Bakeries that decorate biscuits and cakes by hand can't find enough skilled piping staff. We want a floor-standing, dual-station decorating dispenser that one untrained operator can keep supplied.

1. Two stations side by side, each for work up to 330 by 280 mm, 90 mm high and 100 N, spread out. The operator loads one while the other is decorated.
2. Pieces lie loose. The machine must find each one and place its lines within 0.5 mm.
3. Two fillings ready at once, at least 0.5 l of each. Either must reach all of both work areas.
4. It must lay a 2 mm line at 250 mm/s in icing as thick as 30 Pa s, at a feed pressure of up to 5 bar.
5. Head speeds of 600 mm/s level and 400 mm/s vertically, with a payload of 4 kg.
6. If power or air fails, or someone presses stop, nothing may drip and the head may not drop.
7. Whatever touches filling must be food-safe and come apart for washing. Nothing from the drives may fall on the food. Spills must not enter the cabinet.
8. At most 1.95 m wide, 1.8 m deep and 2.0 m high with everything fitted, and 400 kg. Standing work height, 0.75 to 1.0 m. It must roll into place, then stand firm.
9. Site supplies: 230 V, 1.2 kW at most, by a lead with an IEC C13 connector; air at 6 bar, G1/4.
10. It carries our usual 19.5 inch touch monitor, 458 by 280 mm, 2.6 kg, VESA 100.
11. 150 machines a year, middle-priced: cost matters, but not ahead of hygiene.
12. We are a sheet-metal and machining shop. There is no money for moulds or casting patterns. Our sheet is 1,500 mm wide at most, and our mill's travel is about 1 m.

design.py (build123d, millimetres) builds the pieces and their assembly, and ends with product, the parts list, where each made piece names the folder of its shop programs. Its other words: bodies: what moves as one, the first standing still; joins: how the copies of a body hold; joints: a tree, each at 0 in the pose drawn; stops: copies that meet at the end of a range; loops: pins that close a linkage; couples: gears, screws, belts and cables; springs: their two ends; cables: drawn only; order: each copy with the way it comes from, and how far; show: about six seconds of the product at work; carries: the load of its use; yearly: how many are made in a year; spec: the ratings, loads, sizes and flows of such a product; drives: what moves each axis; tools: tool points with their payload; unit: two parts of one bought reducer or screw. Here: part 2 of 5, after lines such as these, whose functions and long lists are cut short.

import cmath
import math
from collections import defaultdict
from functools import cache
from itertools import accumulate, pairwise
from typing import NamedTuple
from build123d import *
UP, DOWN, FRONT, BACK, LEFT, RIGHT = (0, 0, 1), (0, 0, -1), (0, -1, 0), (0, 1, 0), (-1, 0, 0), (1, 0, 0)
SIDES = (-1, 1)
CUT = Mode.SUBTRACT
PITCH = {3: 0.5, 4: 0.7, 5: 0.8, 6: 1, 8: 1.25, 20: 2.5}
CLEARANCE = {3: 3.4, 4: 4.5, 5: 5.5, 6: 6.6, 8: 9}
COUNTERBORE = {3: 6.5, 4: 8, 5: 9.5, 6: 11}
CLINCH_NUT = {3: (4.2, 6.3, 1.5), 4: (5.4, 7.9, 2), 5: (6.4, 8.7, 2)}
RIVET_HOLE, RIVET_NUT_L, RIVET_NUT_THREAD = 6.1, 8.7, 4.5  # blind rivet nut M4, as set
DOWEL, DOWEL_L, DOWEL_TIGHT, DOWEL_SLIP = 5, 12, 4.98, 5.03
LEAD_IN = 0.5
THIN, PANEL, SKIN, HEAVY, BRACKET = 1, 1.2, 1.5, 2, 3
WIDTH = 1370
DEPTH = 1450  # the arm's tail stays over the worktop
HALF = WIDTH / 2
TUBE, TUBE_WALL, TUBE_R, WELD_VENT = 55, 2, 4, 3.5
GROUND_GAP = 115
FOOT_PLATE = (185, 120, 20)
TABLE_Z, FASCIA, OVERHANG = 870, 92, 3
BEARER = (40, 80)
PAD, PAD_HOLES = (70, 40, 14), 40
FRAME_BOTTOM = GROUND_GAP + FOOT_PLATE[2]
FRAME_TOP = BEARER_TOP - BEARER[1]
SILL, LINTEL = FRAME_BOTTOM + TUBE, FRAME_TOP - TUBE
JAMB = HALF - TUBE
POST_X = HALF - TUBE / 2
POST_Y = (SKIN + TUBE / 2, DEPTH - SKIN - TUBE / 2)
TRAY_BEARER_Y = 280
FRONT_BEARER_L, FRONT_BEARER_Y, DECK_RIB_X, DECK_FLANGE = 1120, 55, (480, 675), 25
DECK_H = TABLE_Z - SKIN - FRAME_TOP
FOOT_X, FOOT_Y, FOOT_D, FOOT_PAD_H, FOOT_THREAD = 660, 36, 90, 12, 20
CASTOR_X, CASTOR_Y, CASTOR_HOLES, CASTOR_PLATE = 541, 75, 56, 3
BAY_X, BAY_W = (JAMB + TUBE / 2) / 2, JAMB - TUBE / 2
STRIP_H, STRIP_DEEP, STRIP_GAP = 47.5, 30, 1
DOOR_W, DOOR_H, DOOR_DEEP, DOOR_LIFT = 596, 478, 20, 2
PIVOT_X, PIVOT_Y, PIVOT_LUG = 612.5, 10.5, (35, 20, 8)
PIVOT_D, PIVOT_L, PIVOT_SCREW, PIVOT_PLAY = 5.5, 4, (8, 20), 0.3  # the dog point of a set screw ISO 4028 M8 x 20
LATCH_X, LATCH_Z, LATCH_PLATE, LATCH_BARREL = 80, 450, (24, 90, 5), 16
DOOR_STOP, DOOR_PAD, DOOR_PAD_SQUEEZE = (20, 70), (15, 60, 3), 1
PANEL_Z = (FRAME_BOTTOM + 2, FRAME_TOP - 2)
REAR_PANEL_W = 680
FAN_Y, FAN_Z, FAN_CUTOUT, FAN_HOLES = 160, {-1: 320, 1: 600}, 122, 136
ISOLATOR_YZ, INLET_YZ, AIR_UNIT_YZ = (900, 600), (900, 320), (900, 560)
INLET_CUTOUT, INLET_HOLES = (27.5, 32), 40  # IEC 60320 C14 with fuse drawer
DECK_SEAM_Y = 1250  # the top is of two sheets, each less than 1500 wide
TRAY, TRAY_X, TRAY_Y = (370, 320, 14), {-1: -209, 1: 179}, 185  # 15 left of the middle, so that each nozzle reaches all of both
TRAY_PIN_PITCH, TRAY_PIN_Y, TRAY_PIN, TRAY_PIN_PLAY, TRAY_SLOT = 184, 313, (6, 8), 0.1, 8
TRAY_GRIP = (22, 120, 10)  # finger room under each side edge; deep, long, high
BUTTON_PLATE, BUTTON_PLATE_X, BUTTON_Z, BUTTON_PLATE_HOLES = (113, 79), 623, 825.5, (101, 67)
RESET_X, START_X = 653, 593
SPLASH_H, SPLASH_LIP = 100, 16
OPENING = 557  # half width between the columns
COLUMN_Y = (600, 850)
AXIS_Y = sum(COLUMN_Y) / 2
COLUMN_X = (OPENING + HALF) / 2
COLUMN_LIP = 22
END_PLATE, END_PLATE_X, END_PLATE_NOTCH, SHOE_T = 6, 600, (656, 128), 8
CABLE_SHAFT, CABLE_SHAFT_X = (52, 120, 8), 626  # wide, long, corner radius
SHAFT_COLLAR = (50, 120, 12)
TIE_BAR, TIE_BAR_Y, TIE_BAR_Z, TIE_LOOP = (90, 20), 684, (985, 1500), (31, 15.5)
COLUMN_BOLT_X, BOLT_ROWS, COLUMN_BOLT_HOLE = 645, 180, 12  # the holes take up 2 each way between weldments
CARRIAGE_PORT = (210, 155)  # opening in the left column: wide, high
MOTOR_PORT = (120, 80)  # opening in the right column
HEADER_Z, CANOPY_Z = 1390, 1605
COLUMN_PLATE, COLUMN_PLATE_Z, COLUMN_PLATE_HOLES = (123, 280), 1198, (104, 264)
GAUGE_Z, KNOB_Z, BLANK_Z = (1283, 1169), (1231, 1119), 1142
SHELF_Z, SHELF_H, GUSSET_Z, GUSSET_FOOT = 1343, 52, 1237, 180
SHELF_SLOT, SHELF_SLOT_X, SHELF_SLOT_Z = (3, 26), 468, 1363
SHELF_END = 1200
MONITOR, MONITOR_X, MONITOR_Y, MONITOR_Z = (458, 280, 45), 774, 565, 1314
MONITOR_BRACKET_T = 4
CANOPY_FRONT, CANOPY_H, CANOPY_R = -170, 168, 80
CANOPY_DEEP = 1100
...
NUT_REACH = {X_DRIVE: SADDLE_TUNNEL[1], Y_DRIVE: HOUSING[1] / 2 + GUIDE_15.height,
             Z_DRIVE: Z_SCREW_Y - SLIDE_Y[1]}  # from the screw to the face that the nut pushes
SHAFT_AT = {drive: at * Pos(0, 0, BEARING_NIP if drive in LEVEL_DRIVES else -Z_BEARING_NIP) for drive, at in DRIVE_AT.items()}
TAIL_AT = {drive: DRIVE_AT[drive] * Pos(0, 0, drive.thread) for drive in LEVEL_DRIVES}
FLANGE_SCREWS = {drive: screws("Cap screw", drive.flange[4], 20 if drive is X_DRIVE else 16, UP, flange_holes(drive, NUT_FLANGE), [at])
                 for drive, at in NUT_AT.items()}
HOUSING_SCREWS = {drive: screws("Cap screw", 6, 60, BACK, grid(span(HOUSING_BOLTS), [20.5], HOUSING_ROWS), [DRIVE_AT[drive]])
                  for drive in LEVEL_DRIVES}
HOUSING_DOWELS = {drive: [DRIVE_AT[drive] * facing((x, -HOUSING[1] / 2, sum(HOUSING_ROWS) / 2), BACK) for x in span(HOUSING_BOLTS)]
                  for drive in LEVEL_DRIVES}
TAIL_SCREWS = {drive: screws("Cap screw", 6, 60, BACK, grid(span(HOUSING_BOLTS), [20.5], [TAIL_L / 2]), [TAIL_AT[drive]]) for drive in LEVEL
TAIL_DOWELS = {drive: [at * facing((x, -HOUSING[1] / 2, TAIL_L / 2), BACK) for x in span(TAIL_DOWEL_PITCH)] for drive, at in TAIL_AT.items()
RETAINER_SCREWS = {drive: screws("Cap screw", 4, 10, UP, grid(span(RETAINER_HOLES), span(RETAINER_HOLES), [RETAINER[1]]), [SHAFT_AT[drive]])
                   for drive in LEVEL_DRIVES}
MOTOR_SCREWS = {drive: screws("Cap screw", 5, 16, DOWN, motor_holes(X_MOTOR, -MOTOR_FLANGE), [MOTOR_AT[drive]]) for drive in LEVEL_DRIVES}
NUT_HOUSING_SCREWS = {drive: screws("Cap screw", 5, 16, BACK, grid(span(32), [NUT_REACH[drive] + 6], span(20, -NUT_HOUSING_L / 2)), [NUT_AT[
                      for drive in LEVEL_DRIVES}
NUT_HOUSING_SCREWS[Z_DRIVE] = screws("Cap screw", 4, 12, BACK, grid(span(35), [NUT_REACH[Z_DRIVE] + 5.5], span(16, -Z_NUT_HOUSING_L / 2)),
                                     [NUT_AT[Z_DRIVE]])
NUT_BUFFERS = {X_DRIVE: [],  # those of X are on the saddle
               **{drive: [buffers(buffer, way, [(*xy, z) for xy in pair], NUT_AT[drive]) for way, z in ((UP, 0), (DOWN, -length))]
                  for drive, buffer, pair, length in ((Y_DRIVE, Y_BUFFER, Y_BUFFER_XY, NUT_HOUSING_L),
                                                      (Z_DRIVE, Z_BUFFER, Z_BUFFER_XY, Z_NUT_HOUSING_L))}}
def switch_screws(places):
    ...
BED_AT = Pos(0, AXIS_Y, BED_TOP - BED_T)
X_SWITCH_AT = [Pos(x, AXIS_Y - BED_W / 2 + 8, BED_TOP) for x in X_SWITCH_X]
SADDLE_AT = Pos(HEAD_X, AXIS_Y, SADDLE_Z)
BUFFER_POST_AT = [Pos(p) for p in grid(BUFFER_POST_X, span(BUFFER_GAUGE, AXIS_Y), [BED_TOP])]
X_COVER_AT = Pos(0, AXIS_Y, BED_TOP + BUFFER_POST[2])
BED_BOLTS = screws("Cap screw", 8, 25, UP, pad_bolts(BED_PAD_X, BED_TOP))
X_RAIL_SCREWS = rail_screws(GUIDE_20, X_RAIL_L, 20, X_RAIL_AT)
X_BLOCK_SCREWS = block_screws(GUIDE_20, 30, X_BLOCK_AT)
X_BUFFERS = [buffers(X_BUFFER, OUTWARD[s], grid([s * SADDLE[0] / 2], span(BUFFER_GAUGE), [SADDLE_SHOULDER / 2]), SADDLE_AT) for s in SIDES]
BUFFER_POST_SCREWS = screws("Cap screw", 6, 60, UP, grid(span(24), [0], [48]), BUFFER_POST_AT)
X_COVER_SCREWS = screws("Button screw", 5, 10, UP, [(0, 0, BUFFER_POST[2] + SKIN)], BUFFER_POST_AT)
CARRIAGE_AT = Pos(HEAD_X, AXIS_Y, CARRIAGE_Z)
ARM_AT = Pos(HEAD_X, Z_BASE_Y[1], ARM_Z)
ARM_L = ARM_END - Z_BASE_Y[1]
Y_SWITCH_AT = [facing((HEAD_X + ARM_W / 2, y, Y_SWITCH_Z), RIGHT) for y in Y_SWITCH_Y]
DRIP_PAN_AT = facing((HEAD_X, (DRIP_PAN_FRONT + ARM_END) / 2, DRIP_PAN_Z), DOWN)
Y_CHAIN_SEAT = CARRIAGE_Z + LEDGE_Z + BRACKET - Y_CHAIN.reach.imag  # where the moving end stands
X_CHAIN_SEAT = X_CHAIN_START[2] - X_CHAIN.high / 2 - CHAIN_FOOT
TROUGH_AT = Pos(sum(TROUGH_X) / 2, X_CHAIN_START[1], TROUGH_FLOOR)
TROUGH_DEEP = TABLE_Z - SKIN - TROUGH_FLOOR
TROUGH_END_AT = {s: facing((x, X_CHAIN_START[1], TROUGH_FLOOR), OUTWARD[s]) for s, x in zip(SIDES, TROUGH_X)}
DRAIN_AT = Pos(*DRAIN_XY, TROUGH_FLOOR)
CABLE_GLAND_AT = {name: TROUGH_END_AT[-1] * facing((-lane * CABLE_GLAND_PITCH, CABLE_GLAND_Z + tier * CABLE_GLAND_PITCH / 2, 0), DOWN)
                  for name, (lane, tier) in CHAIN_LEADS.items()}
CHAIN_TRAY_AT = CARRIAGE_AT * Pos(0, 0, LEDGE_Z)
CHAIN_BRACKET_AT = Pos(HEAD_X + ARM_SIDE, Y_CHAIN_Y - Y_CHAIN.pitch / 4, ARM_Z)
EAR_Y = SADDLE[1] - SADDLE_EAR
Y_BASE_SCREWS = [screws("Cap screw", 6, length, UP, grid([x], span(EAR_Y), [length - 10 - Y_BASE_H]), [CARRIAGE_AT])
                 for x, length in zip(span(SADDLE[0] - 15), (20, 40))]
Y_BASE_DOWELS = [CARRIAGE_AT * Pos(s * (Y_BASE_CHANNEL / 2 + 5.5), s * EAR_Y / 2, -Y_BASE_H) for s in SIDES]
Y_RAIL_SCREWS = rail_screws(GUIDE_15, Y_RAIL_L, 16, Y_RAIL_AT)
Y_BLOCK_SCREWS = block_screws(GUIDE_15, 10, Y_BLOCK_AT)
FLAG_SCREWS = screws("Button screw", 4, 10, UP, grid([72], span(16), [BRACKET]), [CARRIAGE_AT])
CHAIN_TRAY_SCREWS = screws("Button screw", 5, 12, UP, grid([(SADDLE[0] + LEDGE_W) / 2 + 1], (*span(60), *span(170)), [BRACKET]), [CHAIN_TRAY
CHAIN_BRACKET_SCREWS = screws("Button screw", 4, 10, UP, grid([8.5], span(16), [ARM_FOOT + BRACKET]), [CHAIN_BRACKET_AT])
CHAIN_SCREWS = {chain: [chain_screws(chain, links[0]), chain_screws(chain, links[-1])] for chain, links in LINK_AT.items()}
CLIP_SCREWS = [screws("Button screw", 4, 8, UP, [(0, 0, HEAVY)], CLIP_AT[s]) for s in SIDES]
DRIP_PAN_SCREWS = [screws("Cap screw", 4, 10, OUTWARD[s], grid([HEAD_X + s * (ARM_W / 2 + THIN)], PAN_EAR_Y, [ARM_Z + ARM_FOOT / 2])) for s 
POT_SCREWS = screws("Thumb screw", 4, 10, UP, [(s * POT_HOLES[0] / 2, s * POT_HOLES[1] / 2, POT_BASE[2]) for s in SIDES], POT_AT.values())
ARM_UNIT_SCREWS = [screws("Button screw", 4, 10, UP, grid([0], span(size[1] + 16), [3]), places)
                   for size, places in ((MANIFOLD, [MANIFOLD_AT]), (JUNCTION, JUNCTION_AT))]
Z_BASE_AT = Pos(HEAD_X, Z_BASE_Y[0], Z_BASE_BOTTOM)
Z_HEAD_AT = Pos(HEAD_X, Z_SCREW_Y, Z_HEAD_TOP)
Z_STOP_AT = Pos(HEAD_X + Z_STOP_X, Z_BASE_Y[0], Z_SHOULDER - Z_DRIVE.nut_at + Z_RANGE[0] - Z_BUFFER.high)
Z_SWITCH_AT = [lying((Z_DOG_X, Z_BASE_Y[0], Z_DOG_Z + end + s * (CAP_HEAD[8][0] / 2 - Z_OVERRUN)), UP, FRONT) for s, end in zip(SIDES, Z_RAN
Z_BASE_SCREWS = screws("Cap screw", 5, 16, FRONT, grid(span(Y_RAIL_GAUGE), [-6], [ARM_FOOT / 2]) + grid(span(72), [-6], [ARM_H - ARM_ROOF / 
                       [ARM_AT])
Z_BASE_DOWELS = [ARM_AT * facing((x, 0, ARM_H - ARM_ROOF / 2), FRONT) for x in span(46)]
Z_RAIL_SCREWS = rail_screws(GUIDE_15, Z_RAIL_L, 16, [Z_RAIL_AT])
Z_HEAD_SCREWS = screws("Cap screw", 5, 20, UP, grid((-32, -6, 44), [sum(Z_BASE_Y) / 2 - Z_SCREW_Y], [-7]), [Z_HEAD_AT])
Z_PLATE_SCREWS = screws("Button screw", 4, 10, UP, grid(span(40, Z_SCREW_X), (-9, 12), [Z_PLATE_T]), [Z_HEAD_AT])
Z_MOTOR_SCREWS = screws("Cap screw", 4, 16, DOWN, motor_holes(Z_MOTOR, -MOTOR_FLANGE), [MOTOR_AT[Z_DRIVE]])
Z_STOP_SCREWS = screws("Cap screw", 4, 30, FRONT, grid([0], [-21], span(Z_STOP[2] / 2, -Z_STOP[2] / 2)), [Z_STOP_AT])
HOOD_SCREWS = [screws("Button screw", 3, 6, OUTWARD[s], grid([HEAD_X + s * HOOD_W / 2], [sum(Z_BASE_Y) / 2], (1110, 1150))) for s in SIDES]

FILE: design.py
# Earth studs by the copy that carries them, as (sheet, place); the lug points along the place's x
EARTH_AT = {
    "Left door-1": (PANEL, facing((PANEL - BAY_X - DOOR_W / 2, 11.5, 300), RIGHT) * Rot(0, 0, -90)),
    "Left side panel-1": (PANEL, lying((-HALF, 400, 320), FRONT, RIGHT)),
    "Gland plate-1": (SKIN, TROUGH_END_AT[-1] * Pos(2 * CABLE_GLAND_PITCH, TROUGH_DEEP - 25, SKIN)),
    **{f"Rear panel-{k}": (PANEL, facing((s * HALF / 2, DEPTH - SKIN, 300), FRONT)) for k, s in enumerate(SIDES, 1)},
    "Floor-1": (THIN, lying((500, 420, SILL + THIN), FRONT, UP)),
    "Right column-1": (HEAVY, lying((OPENING + HEAVY, AXIS_Y, 1080), DOWN, RIGHT)),
    "Right side panel-1": (PANEL, facing((HALF, INLET_YZ[0] - 60, INLET_YZ[1]), LEFT)),
    "Right door-1": (PANEL, facing((BAY_X + DOOR_W / 2 - PANEL, 11.5, 300), LEFT) * Rot(0, 0, -90)),
}


# ---------------------------------------------------------------- features; each works on the part that is being built

def block(x, y, z, mode=Mode.ADD):
    with Locations((min(x), min(y), min(z))):
        Box(max(x) - min(x), max(y) - min(y), max(z) - min(z), align=Align.MIN, mode=mode)


def rod(d, z, at=((0, 0),), mode=Mode.ADD):
    """A cylinder from z[0] to z[1] at each place."""
    with Locations(*at), Locations((0, 0, sum(z) / 2)):
        Cylinder(d / 2, abs(z[1] - z[0]), mode=mode)


def across(axis, reach):
    """The sketch plane from which an extrusion runs over reach along that axis."""
    return {"x": Plane.YZ.offset(min(reach)), "y": Plane.XZ.offset(-max(reach)), "z": Plane.XY.offset(min(reach))}[axis]


def plate(w, h, z, r=0, at=((0, 0),), mode=Mode.ADD, axis="z"):
    with BuildSketch(across(axis, z)) as outline, Locations(*at):
        RectangleRounded(w, h, r) if r else Rectangle(w, h)
    extrude(outline.sketch, max(z) - min(z), mode=mode)


def flats(af, z, at=((0, 0),), mode=Mode.ADD, sides=6):
    with BuildSketch(across("z", z)) as outline, Locations(*at):
        RegularPolygon(af / 2, sides, major_radius=False)
    extrude(outline.sketch, max(z) - min(z), mode=mode)


def prism(axis, corners, reach, mode=Mode.ADD):
    """An extruded polygon; a corner's third number is its radius."""
    with BuildSketch(across(axis, reach)) as outline:
        Polygon(*[c[:2] for c in corners], align=None)
        for u, v, radius in (c for c in corners if len(c) > 2):
            fillet(outline.vertices().sort_by_distance((u, v, 0))[0], radius)
    extrude(outline.sketch, max(reach) - min(reach), dir=across(axis, reach).z_dir, mode=mode)


def turned(profile, mode=Mode.ADD):
    """(radius, z) points revolved about z."""
    with BuildSketch(Plane.XZ) as half:
        Polygon(*profile, align=None)
    revolve(half.sketch, Axis.Z, mode=mode)


def fold(axis, path, t, reach):
    """Bent sheet, one face of which follows path; the metal lies to the left (t > 0) or right. A point's third number is a rolled inside radius."""
    points = [Vector(*p[:2]) for p in path]
    ways = [(b - a).normalized() for a, b in zip(points, points[1:])]
    near, far = [], []
    for given, point, before, after in zip(path, points, [ways[0], *ways], [*ways, ways[-1]]):
        other = point + (before + after).rotate(Axis.Z, 90) * (t / (1 + before.dot(after)))
        inside = given[2] if len(given) > 2 else abs(t)
        turn = before.cross(after).Z * t
        radii = [(), ()] if abs(turn) < 1e-9 else [(inside + abs(t),), (inside,)][::1 if turn > 0 else -1]
        near.append((point.X, point.Y, *radii[0]))
        far.append((other.X, other.Y, *radii[1]))
    prism(axis, near + far[::-1], reach)


def pan(w, d, h, t):
    """A face at z = 0 with four flanges folded to -h; the corners are relieved and close to 0.3."""
    for axis, size, other, lap in (("x", d, w, 0), ("y", w, d, 2 * t + 0.6)):
        fold(axis, [(-size / 2, -h), (-size / 2, 0), (size / 2, 0), (size / 2, -h)], -t, span(other - 5 * t))
        plate(t, h - 3 * t, span(other - lap), at=grid(span(size - t), [-(h + 3 * t) / 2]), axis=axis)


def box_tube(axis, w, h, reach):
    plate(w, h, reach, TUBE_R, axis=axis)
    plate(w - 2 * TUBE_WALL, h - 2 * TUBE_WALL, reach, TUBE_R - TUBE_WALL, mode=CUT, axis=axis)


def seen_from(at, places):
    return [at.inverse() * place for place in places]


def drill_point(d, z, at):
    """The 118 degree cone under a blind hole."""
    with Locations(*at), Locations((0, 0, z)):
        Cone(0, d / 2, 0.3 * d, align=(Align.CENTER, Align.CENTER, Align.MAX), mode=CUT)


def clearance_holes(at, *patterns):
    for p in patterns:
        rod(CLEARANCE[p.d], (-p.length, 0), seen_from(at, p.seats), CUT)


def counterbored_holes(at, *patterns):
    clearance_holes(at, *patterns)
    for p in patterns:
        rod(COUNTERBORE[p.d], (0, 30), seen_from(at, p.seats), CUT)


def tapped_holes(at, *patterns, beyond=0):
    """Tapped through the wall that the screws enter."""
    for p in patterns:
        rod(p.d, (-p.length - beyond, 0), seen_from(at, p.seats), CUT)


def blind_tapped_holes(at, *patterns):
    """Tapped two pitches past the screw's tip, and drilled two further."""
    for p in patterns:
        seats, pitch = seen_from(at, p.seats), PITCH[p.d]
        rod(p.d, (-p.length - 2 * pitch, 0), seats, CUT)
        rod(p.d - pitch, (-p.length - 4 * pitch, 0), seats, CUT)
        drill_point(p.d - pitch, -p.length - 4 * pitch, seats)


def clinch_holes(at, *patterns):
    for p in patterns:
        rod(CLINCH_NUT[p.d][0], (-p.length, 0), seen_from(at, p.seats), CUT)


def rivet_holes(at, *patterns):
    """Countersunk, so that the nuts lie flush in the tube."""
    for p in patterns:
        faces = [place * Pos(0, 0, -p.grip) for place in seen_from(at, p.seats)]
        rod(RIVET_HOLE, (-TUBE_WALL, 0), faces, CUT)
        with Locations(*faces):
            Cone(RIVET_HOLE / 2, RIVET_HOLE / 2 + LEAD_IN, LEAD_IN, align=(Align.CENTER, Align.CENTER, Align.MAX), mode=CUT)


def earth_hole(at, copy):
    sheet, place = EARTH_AT[copy]
    rod(EARTH_STUD, (-sheet, 0), seen_from(at, [place]), CUT)


def pivot_ways(at, pivots):
    """The holes through which the doors' pivot screws and their key pass."""
    rod(CLEARANCE[pivots.d], (PIVOT_L - pivots.length, 2 * TUBE), seen_from(at, pivots.seats), CUT)


def dowel_holes(at, dowels, d, depth=DOWEL_L / 2 + 1):
    """Reamed from the joint's face, and drilled 1 further."""
    seats = seen_from(at, dowels)
    rod(d, span(2 * depth), seats, CUT)
    rod(DOWEL - 0.2, span(2 * depth + 2), seats, CUT)


def seat(d, mouth, floor, at=(0, 0)):
    """A bored seat along z, with a lead-in at its mouth."""
    rod(d, (mouth, floor), [at], CUT)
    with Locations(facing((*at, mouth), UP if floor > mouth else DOWN)):
        Cone(d / 2 + LEAD_IN, d / 2, LEAD_IN, align=(Align.CENTER, Align.CENTER, Align.MIN), mode=CUT)


# ---------------------------------------------------------------- frame

def front_post(side):
    with BuildPart() as post:
        box_tube("z", TUBE, TUBE, (0, FRAME_TOP - FRAME_BOTTOM))
        tapped_holes(FRONT_POST_AT[side], GUARD_HOLES)
        rivet_holes(FRONT_POST_AT[side], SIDE_PANEL_SCREWS[side])
    return post.part


def make_left_front_post():
    return front_post(-1)


def make_right_front_post():
    return front_post(1)


def rear_post(side):
    """It runs on up to carry the worktop's rear corner."""
    with BuildPart() as post:
        box_tube("z", TUBE, TUBE, (0, TABLE_Z - SKIN - FRAME_BOTTOM))
        rivet_holes(REAR_POST_AT[side], SIDE_PANEL_SCREWS[side], REAR_PANEL_SCREWS)
    return post.part


def make_left_rear_post():
    return rear_post(-1)


def make_right_rear_post():
    return rear_post(1)


def make_front_centre_post():
    with BuildPart() as post:
        box_tube("z", TUBE, TUBE, (0, LINTEL - SILL))
        rod(WELD_VENT, (0, TUBE), [facing((0, 0, TUBE), BACK)], CUT)
    return post.part


def make_rear_centre_post():
    with BuildPart() as post:
        box_tube("z", TUBE, TUBE, (0, LINTEL - SILL))
        rivet_holes(CENTRE_POST_AT[1], REAR_PANEL_SCREWS)
    return post.part


def make_sill_rail():
    with BuildPart() as rail:
        box_tube("x", TUBE, TUBE, span(2 * JAMB))
        pivot_ways(FRONT_RAIL_AT[0], LOWER_PIVOTS)
    return rail.part


def make_lintel_rail():
    with BuildPart() as rail:
        box_tube("x", TUBE, TUBE, span(2 * JAMB))
        tapped_holes(FRONT_RAIL_AT[1], GUARD_HOLES)
        rivet_holes(FRONT_RAIL_AT[1], STRIP_SCREWS)
        pivot_ways(FRONT_RAIL_AT[1], UPPER_PIVOTS)
    return rail.part


def make_floor_rail():
    with BuildPart() as rail:
        box_tube("x", TUBE, TUBE, span(2 * JAMB))
        rivet_holes(FLOOR_RAIL_AT, BACKPLATE_FOOT_SCREWS)
    return rail.part


def make_rear_rail():
    with BuildPart() as rail:
        box_tube("x", TUBE, TUBE, span(2 * JAMB))
        rod(WELD_VENT, (0, TUBE), [facing((0, 0, 0), FRONT)], CUT)
    return rail.part


def make_side_rail():
    with BuildPart() as rail:
        box_tube("y", TUBE, TUBE, span(POST_Y[1] - POST_Y[0] - TUBE))
        rivet_holes(SIDE_RAIL_AT[0][1], SIDE_PANEL_SCREWS[1])
    return rail.part


def make_axis_bearer():
    with BuildPart() as bearer:
        box_tube("x", *BEARER, span(WIDTH - 6))
    return bearer.part


def make_tray_bearer():
    with BuildPart() as bearer:
        add(make_axis_bearer())
        rivet_holes(BEARER_AT[0], BACKPLATE_TOP_SCREWS)
    return bearer.part


def make_front_bearer():
    """Stands on the lintel and carries the worktop's front; a driver reaches the backplate's screws through it."""
    with BuildPart() as bearer:
        fold("x", [(-DECK_FLANGE, 0), (0, 0), (0, DECK_H), (-DECK_FLANGE, DECK_H)], SKIN, span(FRONT_BEARER_L))
        rod(30, (0, TRAY_BEARER_Y), seen_from(FRONT_BEARER_AT, BACKPLATE_TOP_SCREWS.seats), CUT)
    return bearer.part


def make_deck_rib():
    """Carries the worktop beside a tray."""
    with BuildPart() as rib:
        fold("y", [(0, 0), (0, DECK_H), (DECK_FLANGE, DECK_H)], -SKIN, span(DECK_RIB_Y[1] - DECK_RIB_Y[0]))
    return rib.part


def make_pad():
    """All pads are drilled and tapped through one template, once the frame is welded."""
    with BuildPart() as pad:
        plate(*PAD[:2], (0, PAD[2]))
        rod(BED_BOLTS.d, (0, PAD[2]), grid(span(PAD_HOLES), [0]), CUT)
    return pad.part


def make_foot_plate():
    """Its origin is the cabinet's corner; turned over, it serves the other hand."""
    length, width, t = FOOT_PLATE
    with BuildPart() as foot_plate:
        block((0, length), (0, width), span(t))
        rod(FOOT_THREAD, span(t), [(HALF - FOOT_X, FOOT_Y - SKIN)], CUT)
        rod(CASTOR_SCREWS.d, span(t), grid(span(CASTOR_HOLES, HALF - CASTOR_X), span(CASTOR_HOLES, CASTOR_Y - SKIN)), CUT)
        pivot_ways(FOOT_PLATE_AT[0], LOWER_PIVOTS)
    return foot_plate.part


def make_pivot_lug():
    """Holds a door's pivot screw; the origin is the middle of its thread."""
    length, width, t = PIVOT_LUG
    with BuildPart() as lug:
        plate(length, width, span(t), at=[(0, width / 2 + SKIN + TUBE_WALL - PIVOT_Y)])
        rod(LOWER_PIVOTS.d, span(t), mode=CUT)
    return lug.part


def make_floor():
    with BuildPart() as floor:
        plate(2 * POST_X, POST_Y[1] - POST_Y[0], (0, THIN))
        plate(TUBE + 10, TUBE + 10, (0, THIN), 3, grid((-POST_X, 0, POST_X), span(POST_Y[1] - POST_Y[0])), CUT)
        rod(DRAIN[0] + 5, (-DRAIN[2], 0), seen_from(FLOOR_AT, [DRAIN_AT]), CUT)
        clearance_holes(FLOOR_AT, BACKPLATE_FOOT_SCREWS)
        earth_hole(FLOOR_AT, "Floor-1")
    return floor.part


def make_cable_tray():
    """Spans the side rails; the harness is tied down through its slots."""
    half, lip = CABLE_TRAY[0] / 2, CABLE_TRAY[1]
    with BuildPart() as tray:
        fold("x", [(-half, -lip), (-half, 0), (half, 0), (half, -lip)], -THIN, span(2 * POST_X))
        plate(20, 6, (-THIN, 0), 2, grid(range(-500, 501, 200), span(70)), CUT)
    return tray.part


def make_door_stop():
    """The door closes on a pad on its front, and the latch's cam turns in behind it."""
    with BuildPart() as stop:
        plate(*DOOR_STOP, (-BRACKET, 0))
    return stop.part


# ---------------------------------------------------------------- cabinet skins

def make_front_skin():
    with BuildPart() as skin:
        block(span(WIDTH), (GROUND_GAP, FRAME_TOP), (0, SKIN))
        block(span(WIDTH - 2 * FOOT_PLATE[0]), (GROUND_GAP, FRAME_BOTTOM), (0, SKIN), CUT)
        fillet(skin.edges().filter_by(Axis.Z), 2)
        plate(BAY_W, LINTEL - SILL, (0, SKIN), 1, grid(span(2 * BAY_X), [(SILL + LINTEL) / 2]), CUT)
        clearance_holes(SKIN_AT, GUARD_HOLES)
    return skin.part


def side_panel(side):
    """A panel with the cut-out of a filter fan"""
    at = SIDE_PANEL_AT[side]
    plate(DEPTH - 20, PANEL_Z[1] - PANEL_Z[0], (0, PANEL), 3)
    plate(FAN_CUTOUT, FAN_CUTOUT, (0, PANEL), 3, seen_from(at * Pos(0, 0, PANEL), [FAN_AT[side]]), CUT)
    clearance_holes(at, SIDE_PANEL_SCREWS[side])
    clinch_holes(at, FAN_SCREWS[side])


def make_left_side_panel():
    at = SIDE_PANEL_AT[-1]
    with BuildPart() as panel:
        side_panel(-1)
        plate(74, 24, (0, PANEL), 3, seen_from(at * Pos(0, 0, PANEL), [AIR_UNIT_AT]), CUT)
        clinch_holes(at, AIR_UNIT_SCREWS)
        earth_hole(at, "Left side panel-1")
    return panel.part


def make_right_side_panel():
    at = SIDE_PANEL_AT[1]
    with BuildPart() as panel:
        side_panel(1)
        rod(46, (-PANEL, 0), seen_from(at, [ISOLATOR_AT]), CUT)
        plate(*INLET_CUTOUT, (0, PANEL), 2, seen_from(at * Pos(0, 0, PANEL), [INLET_AT]), CUT)
        earth_hole(at, "Right side panel-1")
        clinch_holes(at, ISOLATOR_SCREWS, INLET_SCREWS)
    return panel.part


def make_rear_panel():
    with BuildPart() as panel:
        plate(REAR_PANEL_W, PANEL_Z[1] - PANEL_Z[0], (0, PANEL), 3)
        with BuildSketch(), Locations((0, 180)), GridLocations(110, 16, 3, 6):
            SlotOverall(90, 6)
        extrude(amount=PANEL, mode=CUT)
        clearance_holes(REAR_PANEL_AT[0], REAR_PANEL_SCREWS)
        earth_hole(REAR_PANEL_AT[0], "Rear panel-1")
    return panel.part


def strip(side):
    """A channel under the lintel; its lower flange lets the driver through, and is slotted round the door's pivot."""
    half = STRIP_H / 2
    fold("x", [(-half, -STRIP_DEEP), (-half, 0), (half, 0), (half, -STRIP_DEEP)], -SKIN, span(BAY_W - 2 * STRIP_GAP))
    clearance_holes(STRIP_AT[side], STRIP_SCREWS)
    rod(10, (0, STRIP_H), seen_from(STRIP_AT[side], STRIP_SCREWS.seats), CUT)
    slot = CLEARANCE[UPPER_PIVOTS.d] + 0.4
    plate(slot, 2 * (STRIP_DEEP - PIVOT_Y) + slot, (-half, SKIN - half), 3, [(side * (PIVOT_X - BAY_X), -STRIP_DEEP)], CUT, "y")
    pivot_ways(STRIP_AT[side], UPPER_PIVOTS)


def make_left_strip():
    with BuildPart() as left:
        strip(-1)
    return left.part


def make_right_strip():
    at = STRIP_AT[1]
    with BuildPart() as right:
        strip(1)
        plate(16, 8, (-SKIN, 0), 1, seen_from(at * Pos(0, 0, -SKIN), USB_AT), CUT)  # USB type A
        rod(12.2, (-SKIN, 0), seen_from(at, [POWER_BUTTON_AT]), CUT)
        clearance_holes(at, USB_SCREWS)
    return right.part


def door(side, copy):
    at = DOOR_AT[side]
    with BuildPart() as leaf:
        pan(DOOR_W, DOOR_H, DOOR_DEEP, PANEL)
        rod(PIVOT_D + PIVOT_PLAY, (-PIVOT_SCREW[1], 0), seen_from(at, LOWER_PIVOTS.seats + UPPER_PIVOTS.seats), CUT)
        rod(LATCH_BARREL + 0.4, (-PANEL, 0), seen_from(at, [LATCH_AT[side]]), CUT)
        clearance_holes(at, LATCH_SCREWS[side])
        earth_hole(at, copy)
    return leaf.part


def make_left_door():
    return door(-1, "Left door-1")


def make_right_door():
    return door(1, "Right door-1")


def make_backplate():
    at = BACKPLATE_AT
    with BuildPart() as backplate:
        fold("x", [(-40, 0), (0, 0), (0, BACKPLATE_TOP - at.position.Z)], HEAVY, span(BACKPLATE_W))
        plate(*CABLE_WINDOW[:2], (-HEAVY, 0), CABLE_WINDOW[2], grid(span(2 * CABLE_WINDOW_X), [CABLE_WINDOW_Z - at.position.Z]), CUT, "y")
        clearance_holes(at, BACKPLATE_TOP_SCREWS, BACKPLATE_FOOT_SCREWS)
        clinch_holes(at, *UNIT_SCREWS, DIN_RAIL_SCREWS, BOARD_POSTS, EARTH_BAR_SCREWS)
    return backplate.part


def make_output_board():
    """Five 24 V switches: both valves, the Z brake, the lights and the dump valve."""
    with BuildPart() as board:
        plate(*BOARD[:2], (0, BOARD[2]))
        rod(3.2, (0, BOARD[2]), grid(span(BOARD_HOLES[0]), span(BOARD_HOLES[1])), CUT)
    return board.part


# ---------------------------------------------------------------- worktop

def top_sheet(end):
    """The front (-1) or rear (1) sheet of the cabinet's top."""
    pan(WIDTH + 2 * OVERHANG, DEPTH + 2 * OVERHANG, FASCIA, SKIN)
    split(bisect_by=Plane((0, DECK_SEAM_Y - DEPTH / 2, 0), z_dir=(0, end, 0)))


def make_worktop():
    """Its corners are closed by TIG and dressed."""
    at = WORKTOP_AT
    front = -DEPTH / 2 - OVERHANG
    with BuildPart() as worktop:
        top_sheet(-1)
        plate(102, 44, (front, front + SKIN), 6, grid(span(2 * BUTTON_PLATE_X), [BUTTON_Z - TABLE_Z]), CUT, "y")
        plate(*SHAFT_COLLAR[:2], (-SKIN, 0), TUBE_R, grid(span(2 * CABLE_SHAFT_X), [AXIS_Y - DEPTH / 2]), CUT)
        plate(TROUGH_X[1] - TROUGH_X[0], TROUGH_W + 2 * (TROUGH_FLARE + 2 * SKIN), (-SKIN, 0), 1,
              [(sum(TROUGH_X) / 2, X_CHAIN_START[1] - DEPTH / 2)], CUT)  # the trough's mouth
        rod(TRAY_PIN[0], (0, SKIN), seen_from(at, TRAY_PIN_AT), CUT)
        clearance_holes(at, BED_BOLTS, COLUMN_BOLTS)
        clinch_holes(at, BUTTON_PLATE_SCREWS)
    return worktop.part


def make_rear_deck():
    """Butt-welded to the worktop and dressed flush."""
    with BuildPart() as deck:
        top_sheet(1)
    return deck.part


def make_shaft_collar():
    """A kerb round the opening through which leads enter a column."""
    with BuildPart() as collar:
        box_tube("z", *SHAFT_COLLAR[:2], (0, SHAFT_COLLAR[2]))
    return collar.part


def make_chain_trough():
    """With its end plates, a closed sink in the worktop; a hand can wipe it on both sides of the chain."""
    floor, mouth = TROUGH_W / 2, TROUGH_W / 2 + TROUGH_FLARE
    half = [(floor, 0), (mouth, TROUGH_DEEP), (mouth + TROUGH_FLANGE, TROUGH_DEEP)]
    with BuildPart() as trough:
        fold("x", [(-y, z) for y, z in half[::-1]] + half, -SKIN, span(TROUGH_X[1] - TROUGH_X[0]))
        rod(DRAIN[0], (-SKIN, 0), seen_from(TROUGH_AT, [DRAIN_AT]), CUT)
        clearance_holes(TROUGH_AT, CHAIN_SCREWS[X_CHAIN][1])
    return trough.part


def make_trough_end():
    floor = TROUGH_W / 2 + 4
    half = [(floor, -4, 4), (floor + TROUGH_FLARE + 4, TROUGH_DEEP)]
    with BuildPart() as end:
        prism("z", half + [(-x, *rest) for x, *rest in half[::-1]], (0, SKIN))
    return end.part


def make_gland_plate():
    """The trough's left end, through which each lead passes in a gland of its own."""
    at = TROUGH_END_AT[-1]
    with BuildPart() as end:
        add(make_trough_end())
        rod(CABLE_GLAND + 0.2, (-SKIN, 0), seen_from(at, CABLE_GLAND_AT.values()), CUT)
        earth_hole(at, "Gland plate-1")
    return end.part


def make_drain_pipe():
    """Empties the trough under the cabinet, with no joint on the way."""
    d, wall, length = DRAIN
    with BuildPart() as drain:
        rod(d, (-length, 0))
        rod(d - 2 * wall, (-length, 0), mode=CUT)
    return drain.part

def make_splash_wall():
    with BuildPart() as wall:
        fold("x", [(SPLASH_LIP, 0), (-HEAVY, 0), (-HEAVY, SPLASH_H), (SPLASH_LIP, SPLASH_H)], -HEAVY, span(2 * OPENING - 8))
        block(span(WIDTH), (-HEAVY, 0), (3 * HEAVY, SPLASH_H - 3 * HEAVY))
        for side in SIDES:
            block((side * (OPENING - 1), side * HALF), (-HEAVY, 0), (0, SPLASH_H))
        clearance_holes(SPLASH_AT, SPLASH_SCREWS)
    return wall.part


def make_tray():
    """A reamed hole and a slot locate it on its pins."""
    (deep, length, high), bore = TRAY_GRIP, TRAY_PIN[0] + TRAY_PIN_PLAY
    hole, slot = ((x, TRAY_PIN_Y - TRAY_Y) for x in span(TRAY_PIN_PITCH))
    with BuildPart() as tray:
        plate(*TRAY[:2], (0, TRAY[2]), 3)
        plate(2 * deep, length, (0, high), 10, grid(span(TRAY[0]), [0]), CUT)
        seat(bore, 0, TRAY[2], hole)
        with BuildSketch(), Locations(slot):
            SlotOverall(TRAY_SLOT, bore)
        extrude(amount=TRAY[2], mode=CUT)
    return tray.part


def make_stop_plate():
    with BuildPart() as stop_plate:
        plate(*BUTTON_PLATE, (0, SKIN), 4)
        rod(22.3, (0, SKIN), mode=CUT)  # IEC 60947-5-1, 22 mm
        clearance_holes(BUTTON_PLATE_AT[-1], BUTTON_PLATE_SCREWS)
    return stop_plate.part


def make_start_plate():
    with BuildPart() as start_plate:
        plate(*BUTTON_PLATE, (0, SKIN), 4)
        rod(22.3, (0, SKIN), [(RESET_X - BUTTON_PLATE_X, 0)], CUT)  # IEC 60947-5-1, 22 mm
        rod(12.2, (0, SKIN), [(START_X - BUTTON_PLATE_X, 0)], CUT)
        clearance_holes(BUTTON_PLATE_AT[1], BUTTON_PLATE_SCREWS)
    return start_plate.part


# ---------------------------------------------------------------- portal

def column(side, port):
    """A lipped channel, open to the outside, with a window behind the column plate and a port for the X axis."""
    out, half = side * (HALF - THIN - OPENING), (COLUMN_Y[1] - COLUMN_Y[0]) / 2
    fold("z", [(out, COLUMN_LIP - half), (out, -half), (0, -half), (0, half), (out, half), (out, half - COLUMN_LIP)], -side * HEAVY,
         (0, CANOPY_Z - TABLE_Z))
    plate(port[0], 2 * port[1], (0, side * HEAVY), 3, mode=CUT, axis="x")
    plate(80, 240, (-half, HEAVY - half), 6, [(side * (COLUMN_X - OPENING), COLUMN_PLATE_Z - TABLE_Z)], CUT, "y")
    clinch_holes(COLUMN_AT[side], COLUMN_COVER_SCREWS[side], COLUMN_PLATE_SCREWS, SPLASH_SCREWS, GUSSET_SCREWS)


def make_left_column():
    with BuildPart() as left:
        column(-1, CARRIAGE_PORT)
    return left.part


def make_right_column():
    with BuildPart() as right:
        column(1, MOTOR_PORT)
        clinch_holes(COLUMN_AT[1], MONITOR_BRACKET_SCREWS)
        earth_hole(COLUMN_AT[1], "Right column-1")
    return right.part


def make_tie_bar():
    """The leads that climb the right column are tied to its free end."""
    with BuildPart() as bar:
        block((-TIE_BAR[0], 0), (0, BRACKET), span(TIE_BAR[1]))
        block((-TIE_LOOP[0] - 4, -TIE_LOOP[0]), (0, BRACKET), span(6), CUT)
    return bar.part


def end_plate(reach, length, t, hole):
    """Notched for the leads and the X motor"""
    plate(reach, length, (0, t), 3, [(reach / 2, 0)])
    plate(2 * (END_PLATE_NOTCH[0] - END_PLATE_X), END_PLATE_NOTCH[1], (0, t), 8, mode=CUT)
    rod(hole, (0, t), grid(span(PAD_HOLES, COLUMN_BOLT_X - END_PLATE_X), span(BOLT_ROWS)), CUT)


def make_column_end_plate():
    with BuildPart() as end:
        end_plate(HALF - THIN - HEAVY - END_PLATE_X, COLUMN_Y[1] - COLUMN_Y[0] - 2 * HEAVY, END_PLATE, COLUMN_BOLT_HOLE)
    return end.part


def make_left_column_cover():
    with BuildPart() as cover:
        plate(COLUMN_Y[1] - COLUMN_Y[0] - 8, CANOPY_Z - TABLE_Z - 2, (0, THIN), 2)
        clearance_holes(COLUMN_COVER_AT[-1], COLUMN_COVER_SCREWS[-1])
    return cover.part


def make_right_column_cover():
    with BuildPart() as cover:
        add(make_left_column_cover())
        rod(25, (-THIN, 0), seen_from(COLUMN_COVER_AT[1], [MONITOR_GROMMET_AT]), CUT)
    return cover.part


def make_regulator_plate():
    with BuildPart() as face:
        plate(*COLUMN_PLATE, (0, SKIN), 3)
        plate(27.4, 27.4, (0, SKIN), 0.5, [(0, z - COLUMN_PLATE_Z) for z in GAUGE_Z], CUT)
        rod(24.4, (0, SKIN), [(0, z - COLUMN_PLATE_Z) for z in KNOB_Z], CUT)
        clearance_holes(COLUMN_PLATE_AT[-1], COLUMN_PLATE_SCREWS)
    return face.part


def make_blank_plate():
    with BuildPart() as face:
        plate(*COLUMN_PLATE, (0, SKIN), 3)
        rod(12.2, (0, SKIN), [(0, BLANK_Z - COLUMN_PLATE_Z)], CUT)
        clearance_holes(COLUMN_PLATE_AT[1], COLUMN_PLATE_SCREWS)
    return face.part


def make_header():
    high, deep = CANOPY_Z - HEADER_Z, COLUMN_Y[1] - COLUMN_Y[0]
    with BuildPart() as header:
        fold("x", [(30, high), (0, high), (0, 0), (deep, 0), (deep, 25)], SKIN, span(2 * OPENING))
    return header.part


def gusset(side):
    reach, low = SHELF_END - COLUMN_Y[1], GUSSET_Z - SHELF_Z
    with BuildPart() as bracket:
        fold("z", [(0, reach), (0, 0), (side * 40, 0)], side * BRACKET, (low, SHELF_H))
        prism("x", [(GUSSET_FOOT, low), (reach, low), (reach, 0)], (0, side * BRACKET), CUT)
        fillet(bracket.edges().filter_by(Axis.X).sort_by_distance((0, GUSSET_FOOT, low))[0], 20)
        clearance_holes(GUSSET_AT[side], GUSSET_SCREWS)
        clinch_holes(GUSSET_AT[side], *SHELF_SCREWS)
    return bracket.part


def make_left_gusset():
    return gusset(-1)


def make_right_gusset():
    return gusset(1)


def make_shelf():
    with BuildPart() as shelf:
        pan(2 * OPENING, SHELF_DEEP, SHELF_H, SKIN)
        plate(*SHELF_SLOT, (SHELF_DEEP / 2 - SKIN, SHELF_DEEP / 2), 1, grid(span(2 * SHELF_SLOT_X), [SHELF_Z - SHELF_SLOT_Z]), CUT, "y")
        clearance_holes(SHELF_AT, *SHELF_SCREWS)
    return shelf.part


def make_monitor_bracket():
    t = MONITOR_BRACKET_T
    forward, top = MONITOR_Y + t - COLUMN_Y[0], 125
    with BuildPart() as bracket:
        fold("z", [(-112, 0), (16, 0), (16, forward), (MONITOR_X - HALF + 65, forward)], -t, (-65, top))
        plate(240, 190, (-t, 0), 8, [(-120, -65)], CUT, "y")  # clears the column plate
        clearance_holes(MONITOR_BRACKET_AT, MONITOR_BRACKET_SCREWS, MONITOR_SCREWS)
    return bracket.part


# ---------------------------------------------------------------- canopy

def canopy_band(end):
    edge, inside = CANOPY_Y + end * CANOPY_DEEP / 2, CANOPY_R - SKIN
    fold("z", [(-HALF, CANOPY_Y), (-HALF, edge, inside), (HALF, edge, inside), (HALF, CANOPY_Y)], -end * SKIN, (0, CANOPY_H))


def make_canopy_front():
    with BuildPart() as band:
        canopy_band(-1)
        clinch_holes(CANOPY_AT, NAMEPLATE_SCREWS)
    return band.part


def make_canopy_rear():
    with BuildPart() as band:
        canopy_band(1)
        with BuildSketch(Plane.XZ.offset(-CANOPY_FRONT - CANOPY_DEEP)), Locations((0, CANOPY_H / 2)), GridLocations(110, 16, 3, 4):
            SlotOverall(90, 6)  # vents for lights and cameras
        extrude(amount=SKIN, mode=CUT)
    return band.part


def cable_shafts(z):
    """The openings through which leads leave the columns"""
    plate(*CABLE_SHAFT[:2], z, CABLE_SHAFT[2], grid(span(2 * CABLE_SHAFT_X), [AXIS_Y]), CUT)


def canopy_sheet(z):
    plate(WIDTH - 2 * SKIN, CANOPY_DEEP - 2 * SKIN, z, CANOPY_R - SKIN, [(0, CANOPY_Y)])


def make_canopy_floor():
    with BuildPart() as floor:
        canopy_sheet((0, SKIN))
        plate(2 * HATCH_X, HATCH_Y[1] - HATCH_Y[0], (0, SKIN), 5, [(0, sum(HATCH_Y) / 2)], CUT)
        cable_shafts((0, SKIN))
        clearance_holes(CANOPY_AT, CANOPY_BOLTS)
    return floor.part


def make_canopy_lid():
    with BuildPart() as lid:
        canopy_sheet((CANOPY_H - THIN, CANOPY_H))
    return lid.part


def canopy_rib(side):
    """An angle that carries the overhang from the column to the front."""
    web = side * (HALF - SKIN)
    with BuildPart() as rib:
        fold("y", [(side * RIB_X, SKIN), (web, SKIN), (web, 60)], side * HEAVY, span(CANOPY_DEEP - 2 * CANOPY_R, CANOPY_Y))
        cable_shafts((SKIN, SKIN + HEAVY))
        clearance_holes(CANOPY_AT, CANOPY_BOLTS)
        clinch_holes(CANOPY_AT, HATCH_SIDE_SCREWS)
    return rib.part


def make_left_canopy_rib():
    return canopy_rib(-1)


def make_right_canopy_rib():
    return canopy_rib(1)


def make_canopy_shoe():
    with BuildPart() as shoe:
        end_plate(76, 210, SHOE_T, CANOPY_BOLTS.d)
    return shoe.part


def make_hatch_bar():
    with BuildPart() as bar:
        box_tube("x", *HATCH_BAR, span(2 * RIB_X))
        rivet_holes(HATCH_BAR_AT[0], HATCH_BAR_SCREWS)
    return bar.part


def make_camera_bridge():
    top = CANOPY_H - THIN
    with BuildPart() as bridge:
        fold("x", [(BRIDGE_Y + 25, top), (BRIDGE_Y, top), (BRIDGE_Y, SKIN + HEAVY), (BRIDGE_Y + 25, SKIN + HEAVY)], HEAVY, span(2 * RIB_X + 60))
        plate(200, 90, (BRIDGE_Y, BRIDGE_Y + HEAVY), 20, grid((-388, 0, 388), [95]), CUT, "y")
        clinch_holes(CANOPY_AT, CAMERA_MOUNT_SCREWS)
    return bridge.part


def make_light_panel():
    with BuildPart() as panel:
        plate(2 * (HATCH_X - HATCH_GAP), HATCH_Y[1] - HATCH_Y[0] - 2 * HATCH_GAP, (0, SKIN), 3, [(0, sum(HATCH_Y) / 2)])
        rod(44, (0, SKIN), grid(TRAY_X.values(), [TRAY_Y]), CUT)  # lens openings
        plate(LIGHT[0] - 50, LIGHT[1] - 12, (0, SKIN), 3, grid([0], LIGHT_Y), CUT)  # light openings
        with BuildSketch(), Locations(*grid(span(LIGHT_HOLES), LIGHT_Y)):
            SlotOverall(LIGHT_SLOT, CLEARANCE[LIGHT_SCREWS.d])
        extrude(amount=SKIN, mode=CUT)
        clearance_holes(CANOPY_AT, HATCH_SIDE_SCREWS, HATCH_BAR_SCREWS)
    return panel.part


def make_camera_mount():
    with BuildPart() as mount:
        plate(*CAMERA_MOUNT[:2], (0, CAMERA_MOUNT[2]), 3)
        counterbored_holes(CAMERA_MOUNT_AT[0], CAMERA_SCREWS[0])
        clearance_holes(CAMERA_MOUNT_AT[0], CAMERA_MOUNT_SCREWS)
    return mount.part


def make_nameplate():
    with BuildPart() as nameplate:
        plate(*NAMEPLATE[:2], (0, NAMEPLATE[2]), 4)
        clearance_holes(NAMEPLATE_AT, NAMEPLATE_SCREWS)
    return nameplate.part


# ---------------------------------------------------------------- pieces of the X and Y drives

def drive_housing(drive):
    """Holds the fixed bearing pair in line with the motor; lock nut and coupling are reached through its window."""
    at, (width, height, length), (_, outside, pair) = DRIVE_AT[drive], HOUSING, drive.bearing
    window, start, end = HOUSING_WINDOW
    with BuildPart() as housing:
        plate(width, height, (-length, 0))
        plate(window, end - start, (-window / 2, height / 2), 8, [(0, (start + end) / 2)], CUT, "y")
        seat(outside, 0, -pair)
        rod(outside - 5, (end - 8, 0), mode=CUT)
        seat(X_MOTOR.spigot + 0.03, -length, 4 - length)
        rod(window - 4, (-length, start + 8), mode=CUT)
        counterbored_holes(at, HOUSING_SCREWS[drive])
        blind_tapped_holes(at, RETAINER_SCREWS[drive], MOTOR_SCREWS[drive])
        dowel_holes(at, HOUSING_DOWELS[drive], DOWEL_SLIP)
    return housing.part


def retainer(drive):
    with BuildPart() as ring:
        rod(RETAINER[0] + 4, (0, RETAINER[1]))
        rod(drive.bearing[1] - 5, (0, RETAINER[1]), mode=CUT)
        clearance_holes(SHAFT_AT[drive], RETAINER_SCREWS[drive])
    return ring.part


def spacer(drive):
    """Carries the lock nut's force to the inner rings."""
    bore, _, pair = drive.bearing
    with BuildPart() as sleeve:
        rod(bore + 4.5, (0, SPACER_END - pair))
        rod(bore + 0.1, (0, SPACER_END - pair), mode=CUT)
    return sleeve.part


def tail_block(drive):
    with BuildPart() as tail:
        plate(*HOUSING[:2], (0, TAIL_L))
        seat(drive.tail[1], 0, TAIL_L)
        counterbored_holes(TAIL_AT[drive], TAIL_SCREWS[drive])
        dowel_holes(TAIL_AT[drive], TAIL_DOWELS[drive], DOWEL_SLIP)
    return tail.part


def nut_housing(drive, x, under, length):
    with BuildPart() as housing:
        block(x, (-under, NUT_REACH[drive]), (-length, 0))
        seat(drive.nut[0] + 0.1, 0, -length)
        blind_tapped_holes(NUT_AT[drive], FLANGE_SCREWS[drive], NUT_HOUSING_SCREWS[drive], *NUT_BUFFERS[drive])
    return housing.part


def make_x_drive_housing():
    return drive_housing(X_DRIVE)


def make_y_drive_housing():
    return drive_housing(Y_DRIVE)


def make_x_retainer():
    return retainer(X_DRIVE)


def make_y_retainer():
    return retainer(Y_DRIVE)


def make_x_spacer():
    return spacer(X_DRIVE)


def make_y_spacer():
    return spacer(Y_DRIVE)


def make_x_tail_block():
    return tail_block(X_DRIVE)


def make_y_tail_block():
    return tail_block(Y_DRIVE)


def make_x_nut_housing():
    return nut_housing(X_DRIVE, span(70), 25, NUT_HOUSING_L)


def make_y_nut_housing():
    return nut_housing(Y_DRIVE, span(70), 22, NUT_HOUSING_L)


# ---------------------------------------------------------------- X axis and carriage

def make_x_bed():
    """The seats and shoulders of both rails, and the seats and dowel holes of both bearing blocks, are cut in one set-up."""
    with BuildPart() as bed:
        block(BED_X, span(BED_W), (0, BED_T))
        for y in span(X_RAIL_GAUGE + GUIDE_20.size + DATUM[0]):
            block(BED_X, span(DATUM[0], y), (BED_T, BED_T + DATUM[1]))
        clearance_holes(BED_AT, BED_BOLTS)
        tapped_holes(BED_AT, X_RAIL_SCREWS, HOUSING_SCREWS[X_DRIVE], TAIL_SCREWS[X_DRIVE], BUFFER_POST_SCREWS, switch_screws(X_SWITCH_AT),
                     beyond=BED_T)
        dowel_holes(BED_AT, HOUSING_DOWELS[X_DRIVE] + TAIL_DOWELS[X_DRIVE], DOWEL_TIGHT, BED_T)
    return bed.part


def make_buffer_post():
    """Takes the blow of an X buffer, and carries the cover."""
    with BuildPart() as post:
        plate(*BUFFER_POST[:2], (0, BUFFER_POST[2]))
        counterbored_holes(BUFFER_POST_AT[0], BUFFER_POST_SCREWS)
        blind_tapped_holes(BUFFER_POST_AT[0], X_COVER_SCREWS)
    return post.part


def make_x_cover():
    half, lip = COVER_W / 2, SKIN - COVER_LIP
    with BuildPart() as cover:
        fold("x", [(-half, lip), (-half, SKIN), (half, SKIN), (half, lip)], -SKIN, (BED_X[0], OPENING - 2))
        clearance_holes(X_COVER_AT, X_COVER_SCREWS)
        rod(9, (0, SKIN), [(X_SHOULDER + COUPLING_AT + COUPLING_SCREW[1], -COUPLING_SCREW[0])], CUT)  # a key frees the motor's hub
    return cover.part


def make_saddle():
    """Stands on the four X blocks astride the screw, with a lip against the rear pair; the cover passes between its deck and the Y base."""
    length, width, height = SADDLE
    with BuildPart() as saddle:
        plate(length, width, (0, SADDLE_SHOULDER))
        plate(length, SADDLE_DECK[0], (SADDLE_SHOULDER, SADDLE_DECK[1]))
        plate(length, SADDLE_EAR, (SADDLE_SHOULDER, height), at=grid([0], span(EAR_Y)))
        block(span(length), ((X_RAIL_GAUGE + GUIDE_20.width) / 2, width / 2), (-DATUM[1], 0))
        plate(length, SADDLE_TUNNEL[0], (0, SADDLE_TUNNEL[1]), mode=CUT)
        counterbored_holes(SADDLE_AT, X_BLOCK_SCREWS, NUT_HOUSING_SCREWS[X_DRIVE])
        blind_tapped_holes(SADDLE_AT, *Y_BASE_SCREWS, *X_BUFFERS)
        dowel_holes(SADDLE_AT, Y_BASE_DOWELS, DOWEL_TIGHT)
    return saddle.part


def make_y_base():
    """A bridge: the Y blocks stand on its deck, the left pair against a shoulder, and the arm's drip pan runs through beneath."""
    half, left, length = SADDLE[0] / 2, -Y_BASE_CHANNEL / 2 - Y_BASE_WALL, span(SADDLE[1])
    with BuildPart() as base:
        block((left, half), length, (-Y_BASE_H, 0))
        block((left, -(Y_RAIL_GAUGE + GUIDE_15.width) / 2), length, (0, DATUM[1]))
        block((-half, left), length, (-Y_BASE_H, Y_BASE_FOOT - Y_BASE_H))
        block((half, half + LEDGE_W), length, (-Y_BASE_H, LEDGE_Z))
        block(span(Y_BASE_CHANNEL), length, (-Y_BASE_H, -Y_BASE_DECK), CUT)
        counterbored_holes(CARRIAGE_AT, *Y_BASE_SCREWS, Y_BLOCK_SCREWS, NUT_HOUSING_SCREWS[Y_DRIVE])
        blind_tapped_holes(CARRIAGE_AT, FLAG_SCREWS, CHAIN_TRAY_SCREWS)
        dowel_holes(CARRIAGE_AT, Y_BASE_DOWELS, DOWEL_SLIP)
    return base.part


def make_y_flag():
    outside = ARM_W / 2 + SWITCH[2] + FLAG_GAP + BRACKET
    with BuildPart() as flag:
        fold("y", [(outside - 25, 0), (outside, 0), (outside, Y_SWITCH_Z + 6.5 - CARRIAGE_Z)], BRACKET, span(FLAG_W))
        clearance_holes(CARRIAGE_AT, FLAG_SCREWS)
    return flag.part


def make_chain_tray():
    """The Y chain lies on it; a tongue at its rear draws the X chain."""
    drop, end = X_CHAIN_SEAT - BRACKET - CHAIN_TRAY_AT.position.Z, Y_CHAIN_Y - Y_CHAIN.reach.real - AXIS_Y
    edge, tongue = X_CHAIN_START[0] - HEAD_X, span(X_CHAIN.foot[0] + 6, X_CHAIN_START[1] - AXIS_Y)
    with BuildPart() as tray:
        fold("x", [(-SADDLE[1] / 2, 0), (end + 22, 0), (end + 52, drop), (tongue[1], drop)], BRACKET, (SADDLE[0] / 2 + 1, edge))
        block((edge, edge + 26), tongue, (drop, drop + BRACKET))
        clearance_holes(CHAIN_TRAY_AT, CHAIN_TRAY_SCREWS)
        clinch_holes(CHAIN_TRAY_AT, CHAIN_SCREWS[Y_CHAIN][1], CHAIN_SCREWS[X_CHAIN][0])
    return tray.part


# ---------------------------------------------------------------- arm and head

def arm_section(stock=0):
    """The extruded hat, as (x, z); stock is left for milling the rails' seats and shoulders, and the land that carries the bearing blocks."""
    (room, roof), (land, relief), foot = ARM_ROOM, ARM_LAND, ARM_W / 2
    shoulder = room / 2 + GUIDE_15.size - stock
    half = [(land / 2, roof - stock), (land / 2, roof + relief), (room / 2, roof + relief), (room / 2, -stock), (shoulder, -stock),
            (shoulder, -DATUM[1]), (foot, -DATUM[1]), (foot, ARM_FOOT), (ARM_SIDE, ARM_FOOT), (ARM_SIDE, ARM_H)]
    return half + [(-x, z) for x, z in half[::-1]]


def make_arm():
    with BuildPart() as arm:
        prism("y", arm_section(), (0, ARM_L))
        blind_tapped_holes(ARM_AT, Y_RAIL_SCREWS, Z_BASE_SCREWS, CHAIN_BRACKET_SCREWS, switch_screws(Y_SWITCH_AT), *CLIP_SCREWS, *DRIP_PAN_SCREWS)
        tapped_holes(ARM_AT, HOUSING_SCREWS[Y_DRIVE], TAIL_SCREWS[Y_DRIVE], POT_SCREWS, *ARM_UNIT_SCREWS, beyond=4)
        dowel_holes(ARM_AT, HOUSING_DOWELS[Y_DRIVE] + TAIL_DOWELS[Y_DRIVE], DOWEL_TIGHT, ARM_ROOF)
        rod(DOWEL_TIGHT, span(DOWEL_L + 4), seen_from(ARM_AT, Z_BASE_DOWELS), CUT)
        drill_point(DOWEL - 0.2, -DOWEL_L / 2 - 2, seen_from(ARM_AT, Z_BASE_DOWELS))
    return arm.part


def make_drip_pan():
    """Hangs on four ears under the guides and screws of Y and Z, and keeps their grease off the food; its corners are closed by TIG."""
    width, ear_top = ARM_W + 2 * THIN, DRIP_PAN_Z - ARM_Z - ARM_FOOT
    with BuildPart() as drip_pan:
        pan(width, ARM_END - DRIP_PAN_FRONT, DRIP_PAN_H, THIN)
        for x, y, _ in grid(span(width - THIN), PAN_EAR_Y):
            block(span(THIN, x), span(PAN_EAR, DRIP_PAN_AT.position.Y - y), (ear_top, -DRIP_PAN_H))
        clearance_holes(DRIP_PAN_AT, *DRIP_PAN_SCREWS)
    return drip_pan.part


def make_chain_bracket():
    reach, top = Y_CHAIN_X - HEAD_X - ARM_SIDE + CHAIN_W / 2, Y_CHAIN_SEAT - BRACKET - ARM_Z
    with BuildPart() as bracket:
        fold("y", [(1, ARM_FOOT), (55, ARM_FOOT), (55, top), (reach, top)], BRACKET, span(36))
        clearance_holes(CHAIN_BRACKET_AT, CHAIN_BRACKET_SCREWS)
        clinch_holes(CHAIN_BRACKET_AT, CHAIN_SCREWS[Y_CHAIN][0])
    return bracket.part


def make_z_base():
    high, rib = (0, Z_BASE_TOP - Z_BASE_BOTTOM), Z_RAIL_Y - Z_BASE_Y[0]
    edge = Z_RAIL_X - GUIDE_15.size / 2
    with BuildPart() as base:
        block(span(Z_BASE_W), (0, Z_BASE_Y[1] - Z_BASE_Y[0]), high)
        block((edge, edge + GUIDE_15.size + 1), (rib, 0), high)  # rail seat
        block((edge - 4, edge), (rib - 3, 0), high)  # the rail's shoulder
        counterbored_holes(Z_BASE_AT, Z_BASE_SCREWS)
        blind_tapped_holes(Z_BASE_AT, Z_RAIL_SCREWS, Z_HEAD_SCREWS, *HOOD_SCREWS)
        tapped_holes(Z_BASE_AT, Z_STOP_SCREWS, switch_screws(Z_SWITCH_AT), beyond=8)
        dowel_holes(Z_BASE_AT, Z_BASE_DOWELS, DOWEL_SLIP)
        rod(CLEARANCE[8], (Z_BASE_Y[0] - Z_BASE_Y[1], 0), seen_from(Z_BASE_AT, Z_SWITCH_AT), CUT)  # for the switches' leads
    return base.part

def make_z_head_block():
    outside = Z_DRIVE.bearing[1]
    with BuildPart() as head:
        block(span(Z_BASE_W - 2), (SLIDE_Y[1] + 2 - Z_SCREW_Y, Z_BASE_Y[1] - Z_SCREW_Y), (-Z_HEAD_T, 0))
        seat(outside, 0, -Z_SEAT_DEEP, (Z_SCREW_X, 0))
        rod(outside - 5, (-Z_HEAD_T, 0), [(Z_SCREW_X, 0)], CUT)
        counterbored_holes(Z_HEAD_AT, Z_HEAD_SCREWS)
        blind_tapped_holes(Z_HEAD_AT, Z_PLATE_SCREWS)
    return head.part


def make_z_motor_plate():
    """Clamps the bearing pair and closes the hood under the belt; the motor hangs in slots that set the belt's tension."""
    with BuildPart() as motor_plate:
        with BuildSketch(), Locations((Z_SCREW_X, 0)):
            with Locations((-Z_SCREW_X, sum(HOOD_Y) / 2 - Z_SCREW_Y)):
                RectangleRounded(Z_BASE_W - 2, HOOD_Y[1] - HOOD_Y[0] - 8, 4)
            Circle(Z_DRIVE.bearing[1] / 2 - 2, mode=CUT)
            with Locations((0, BELT_CENTRES)):
                SlotCenterToCenter(3, Z_MOTOR.spigot + 0.4, rotation=90, mode=CUT)
                with Locations(*motor_holes(Z_MOTOR, 0)):
                    SlotCenterToCenter(3, CLEARANCE[4], rotation=90, mode=CUT)
        extrude(amount=Z_PLATE_T)
        clearance_holes(Z_HEAD_AT, Z_PLATE_SCREWS)
        counterbored_holes(Z_HEAD_AT, Z_HEAD_SCREWS)  # their heads pass through
    return motor_plate.part


def make_z_nut_plate():
    """Lies over the motor plate's slots, and takes the motor's four screws."""
    with BuildPart() as nut_plate:
        plate(Z_NUT_PLATE, Z_NUT_PLATE, (0, Z_PLATE_T), 4)
        rod(Z_MOTOR.spigot - 8, (0, Z_PLATE_T), mode=CUT)
        rod(Z_MOTOR_SCREWS.d, (0, Z_PLATE_T), motor_holes(Z_MOTOR, 0), CUT)
    return nut_plate.part


def make_z_stop():
    with BuildPart() as stop:
        block(span(Z_STOP[0]), (-Z_STOP[1], 0), (-Z_STOP[2], 0))
        counterbored_holes(Z_STOP_AT, Z_STOP_SCREWS)
    return stop.part


def make_z_nut_housing():
    return nut_housing(Z_DRIVE, (-22, 29.5), 16, Z_NUT_HOUSING_L)
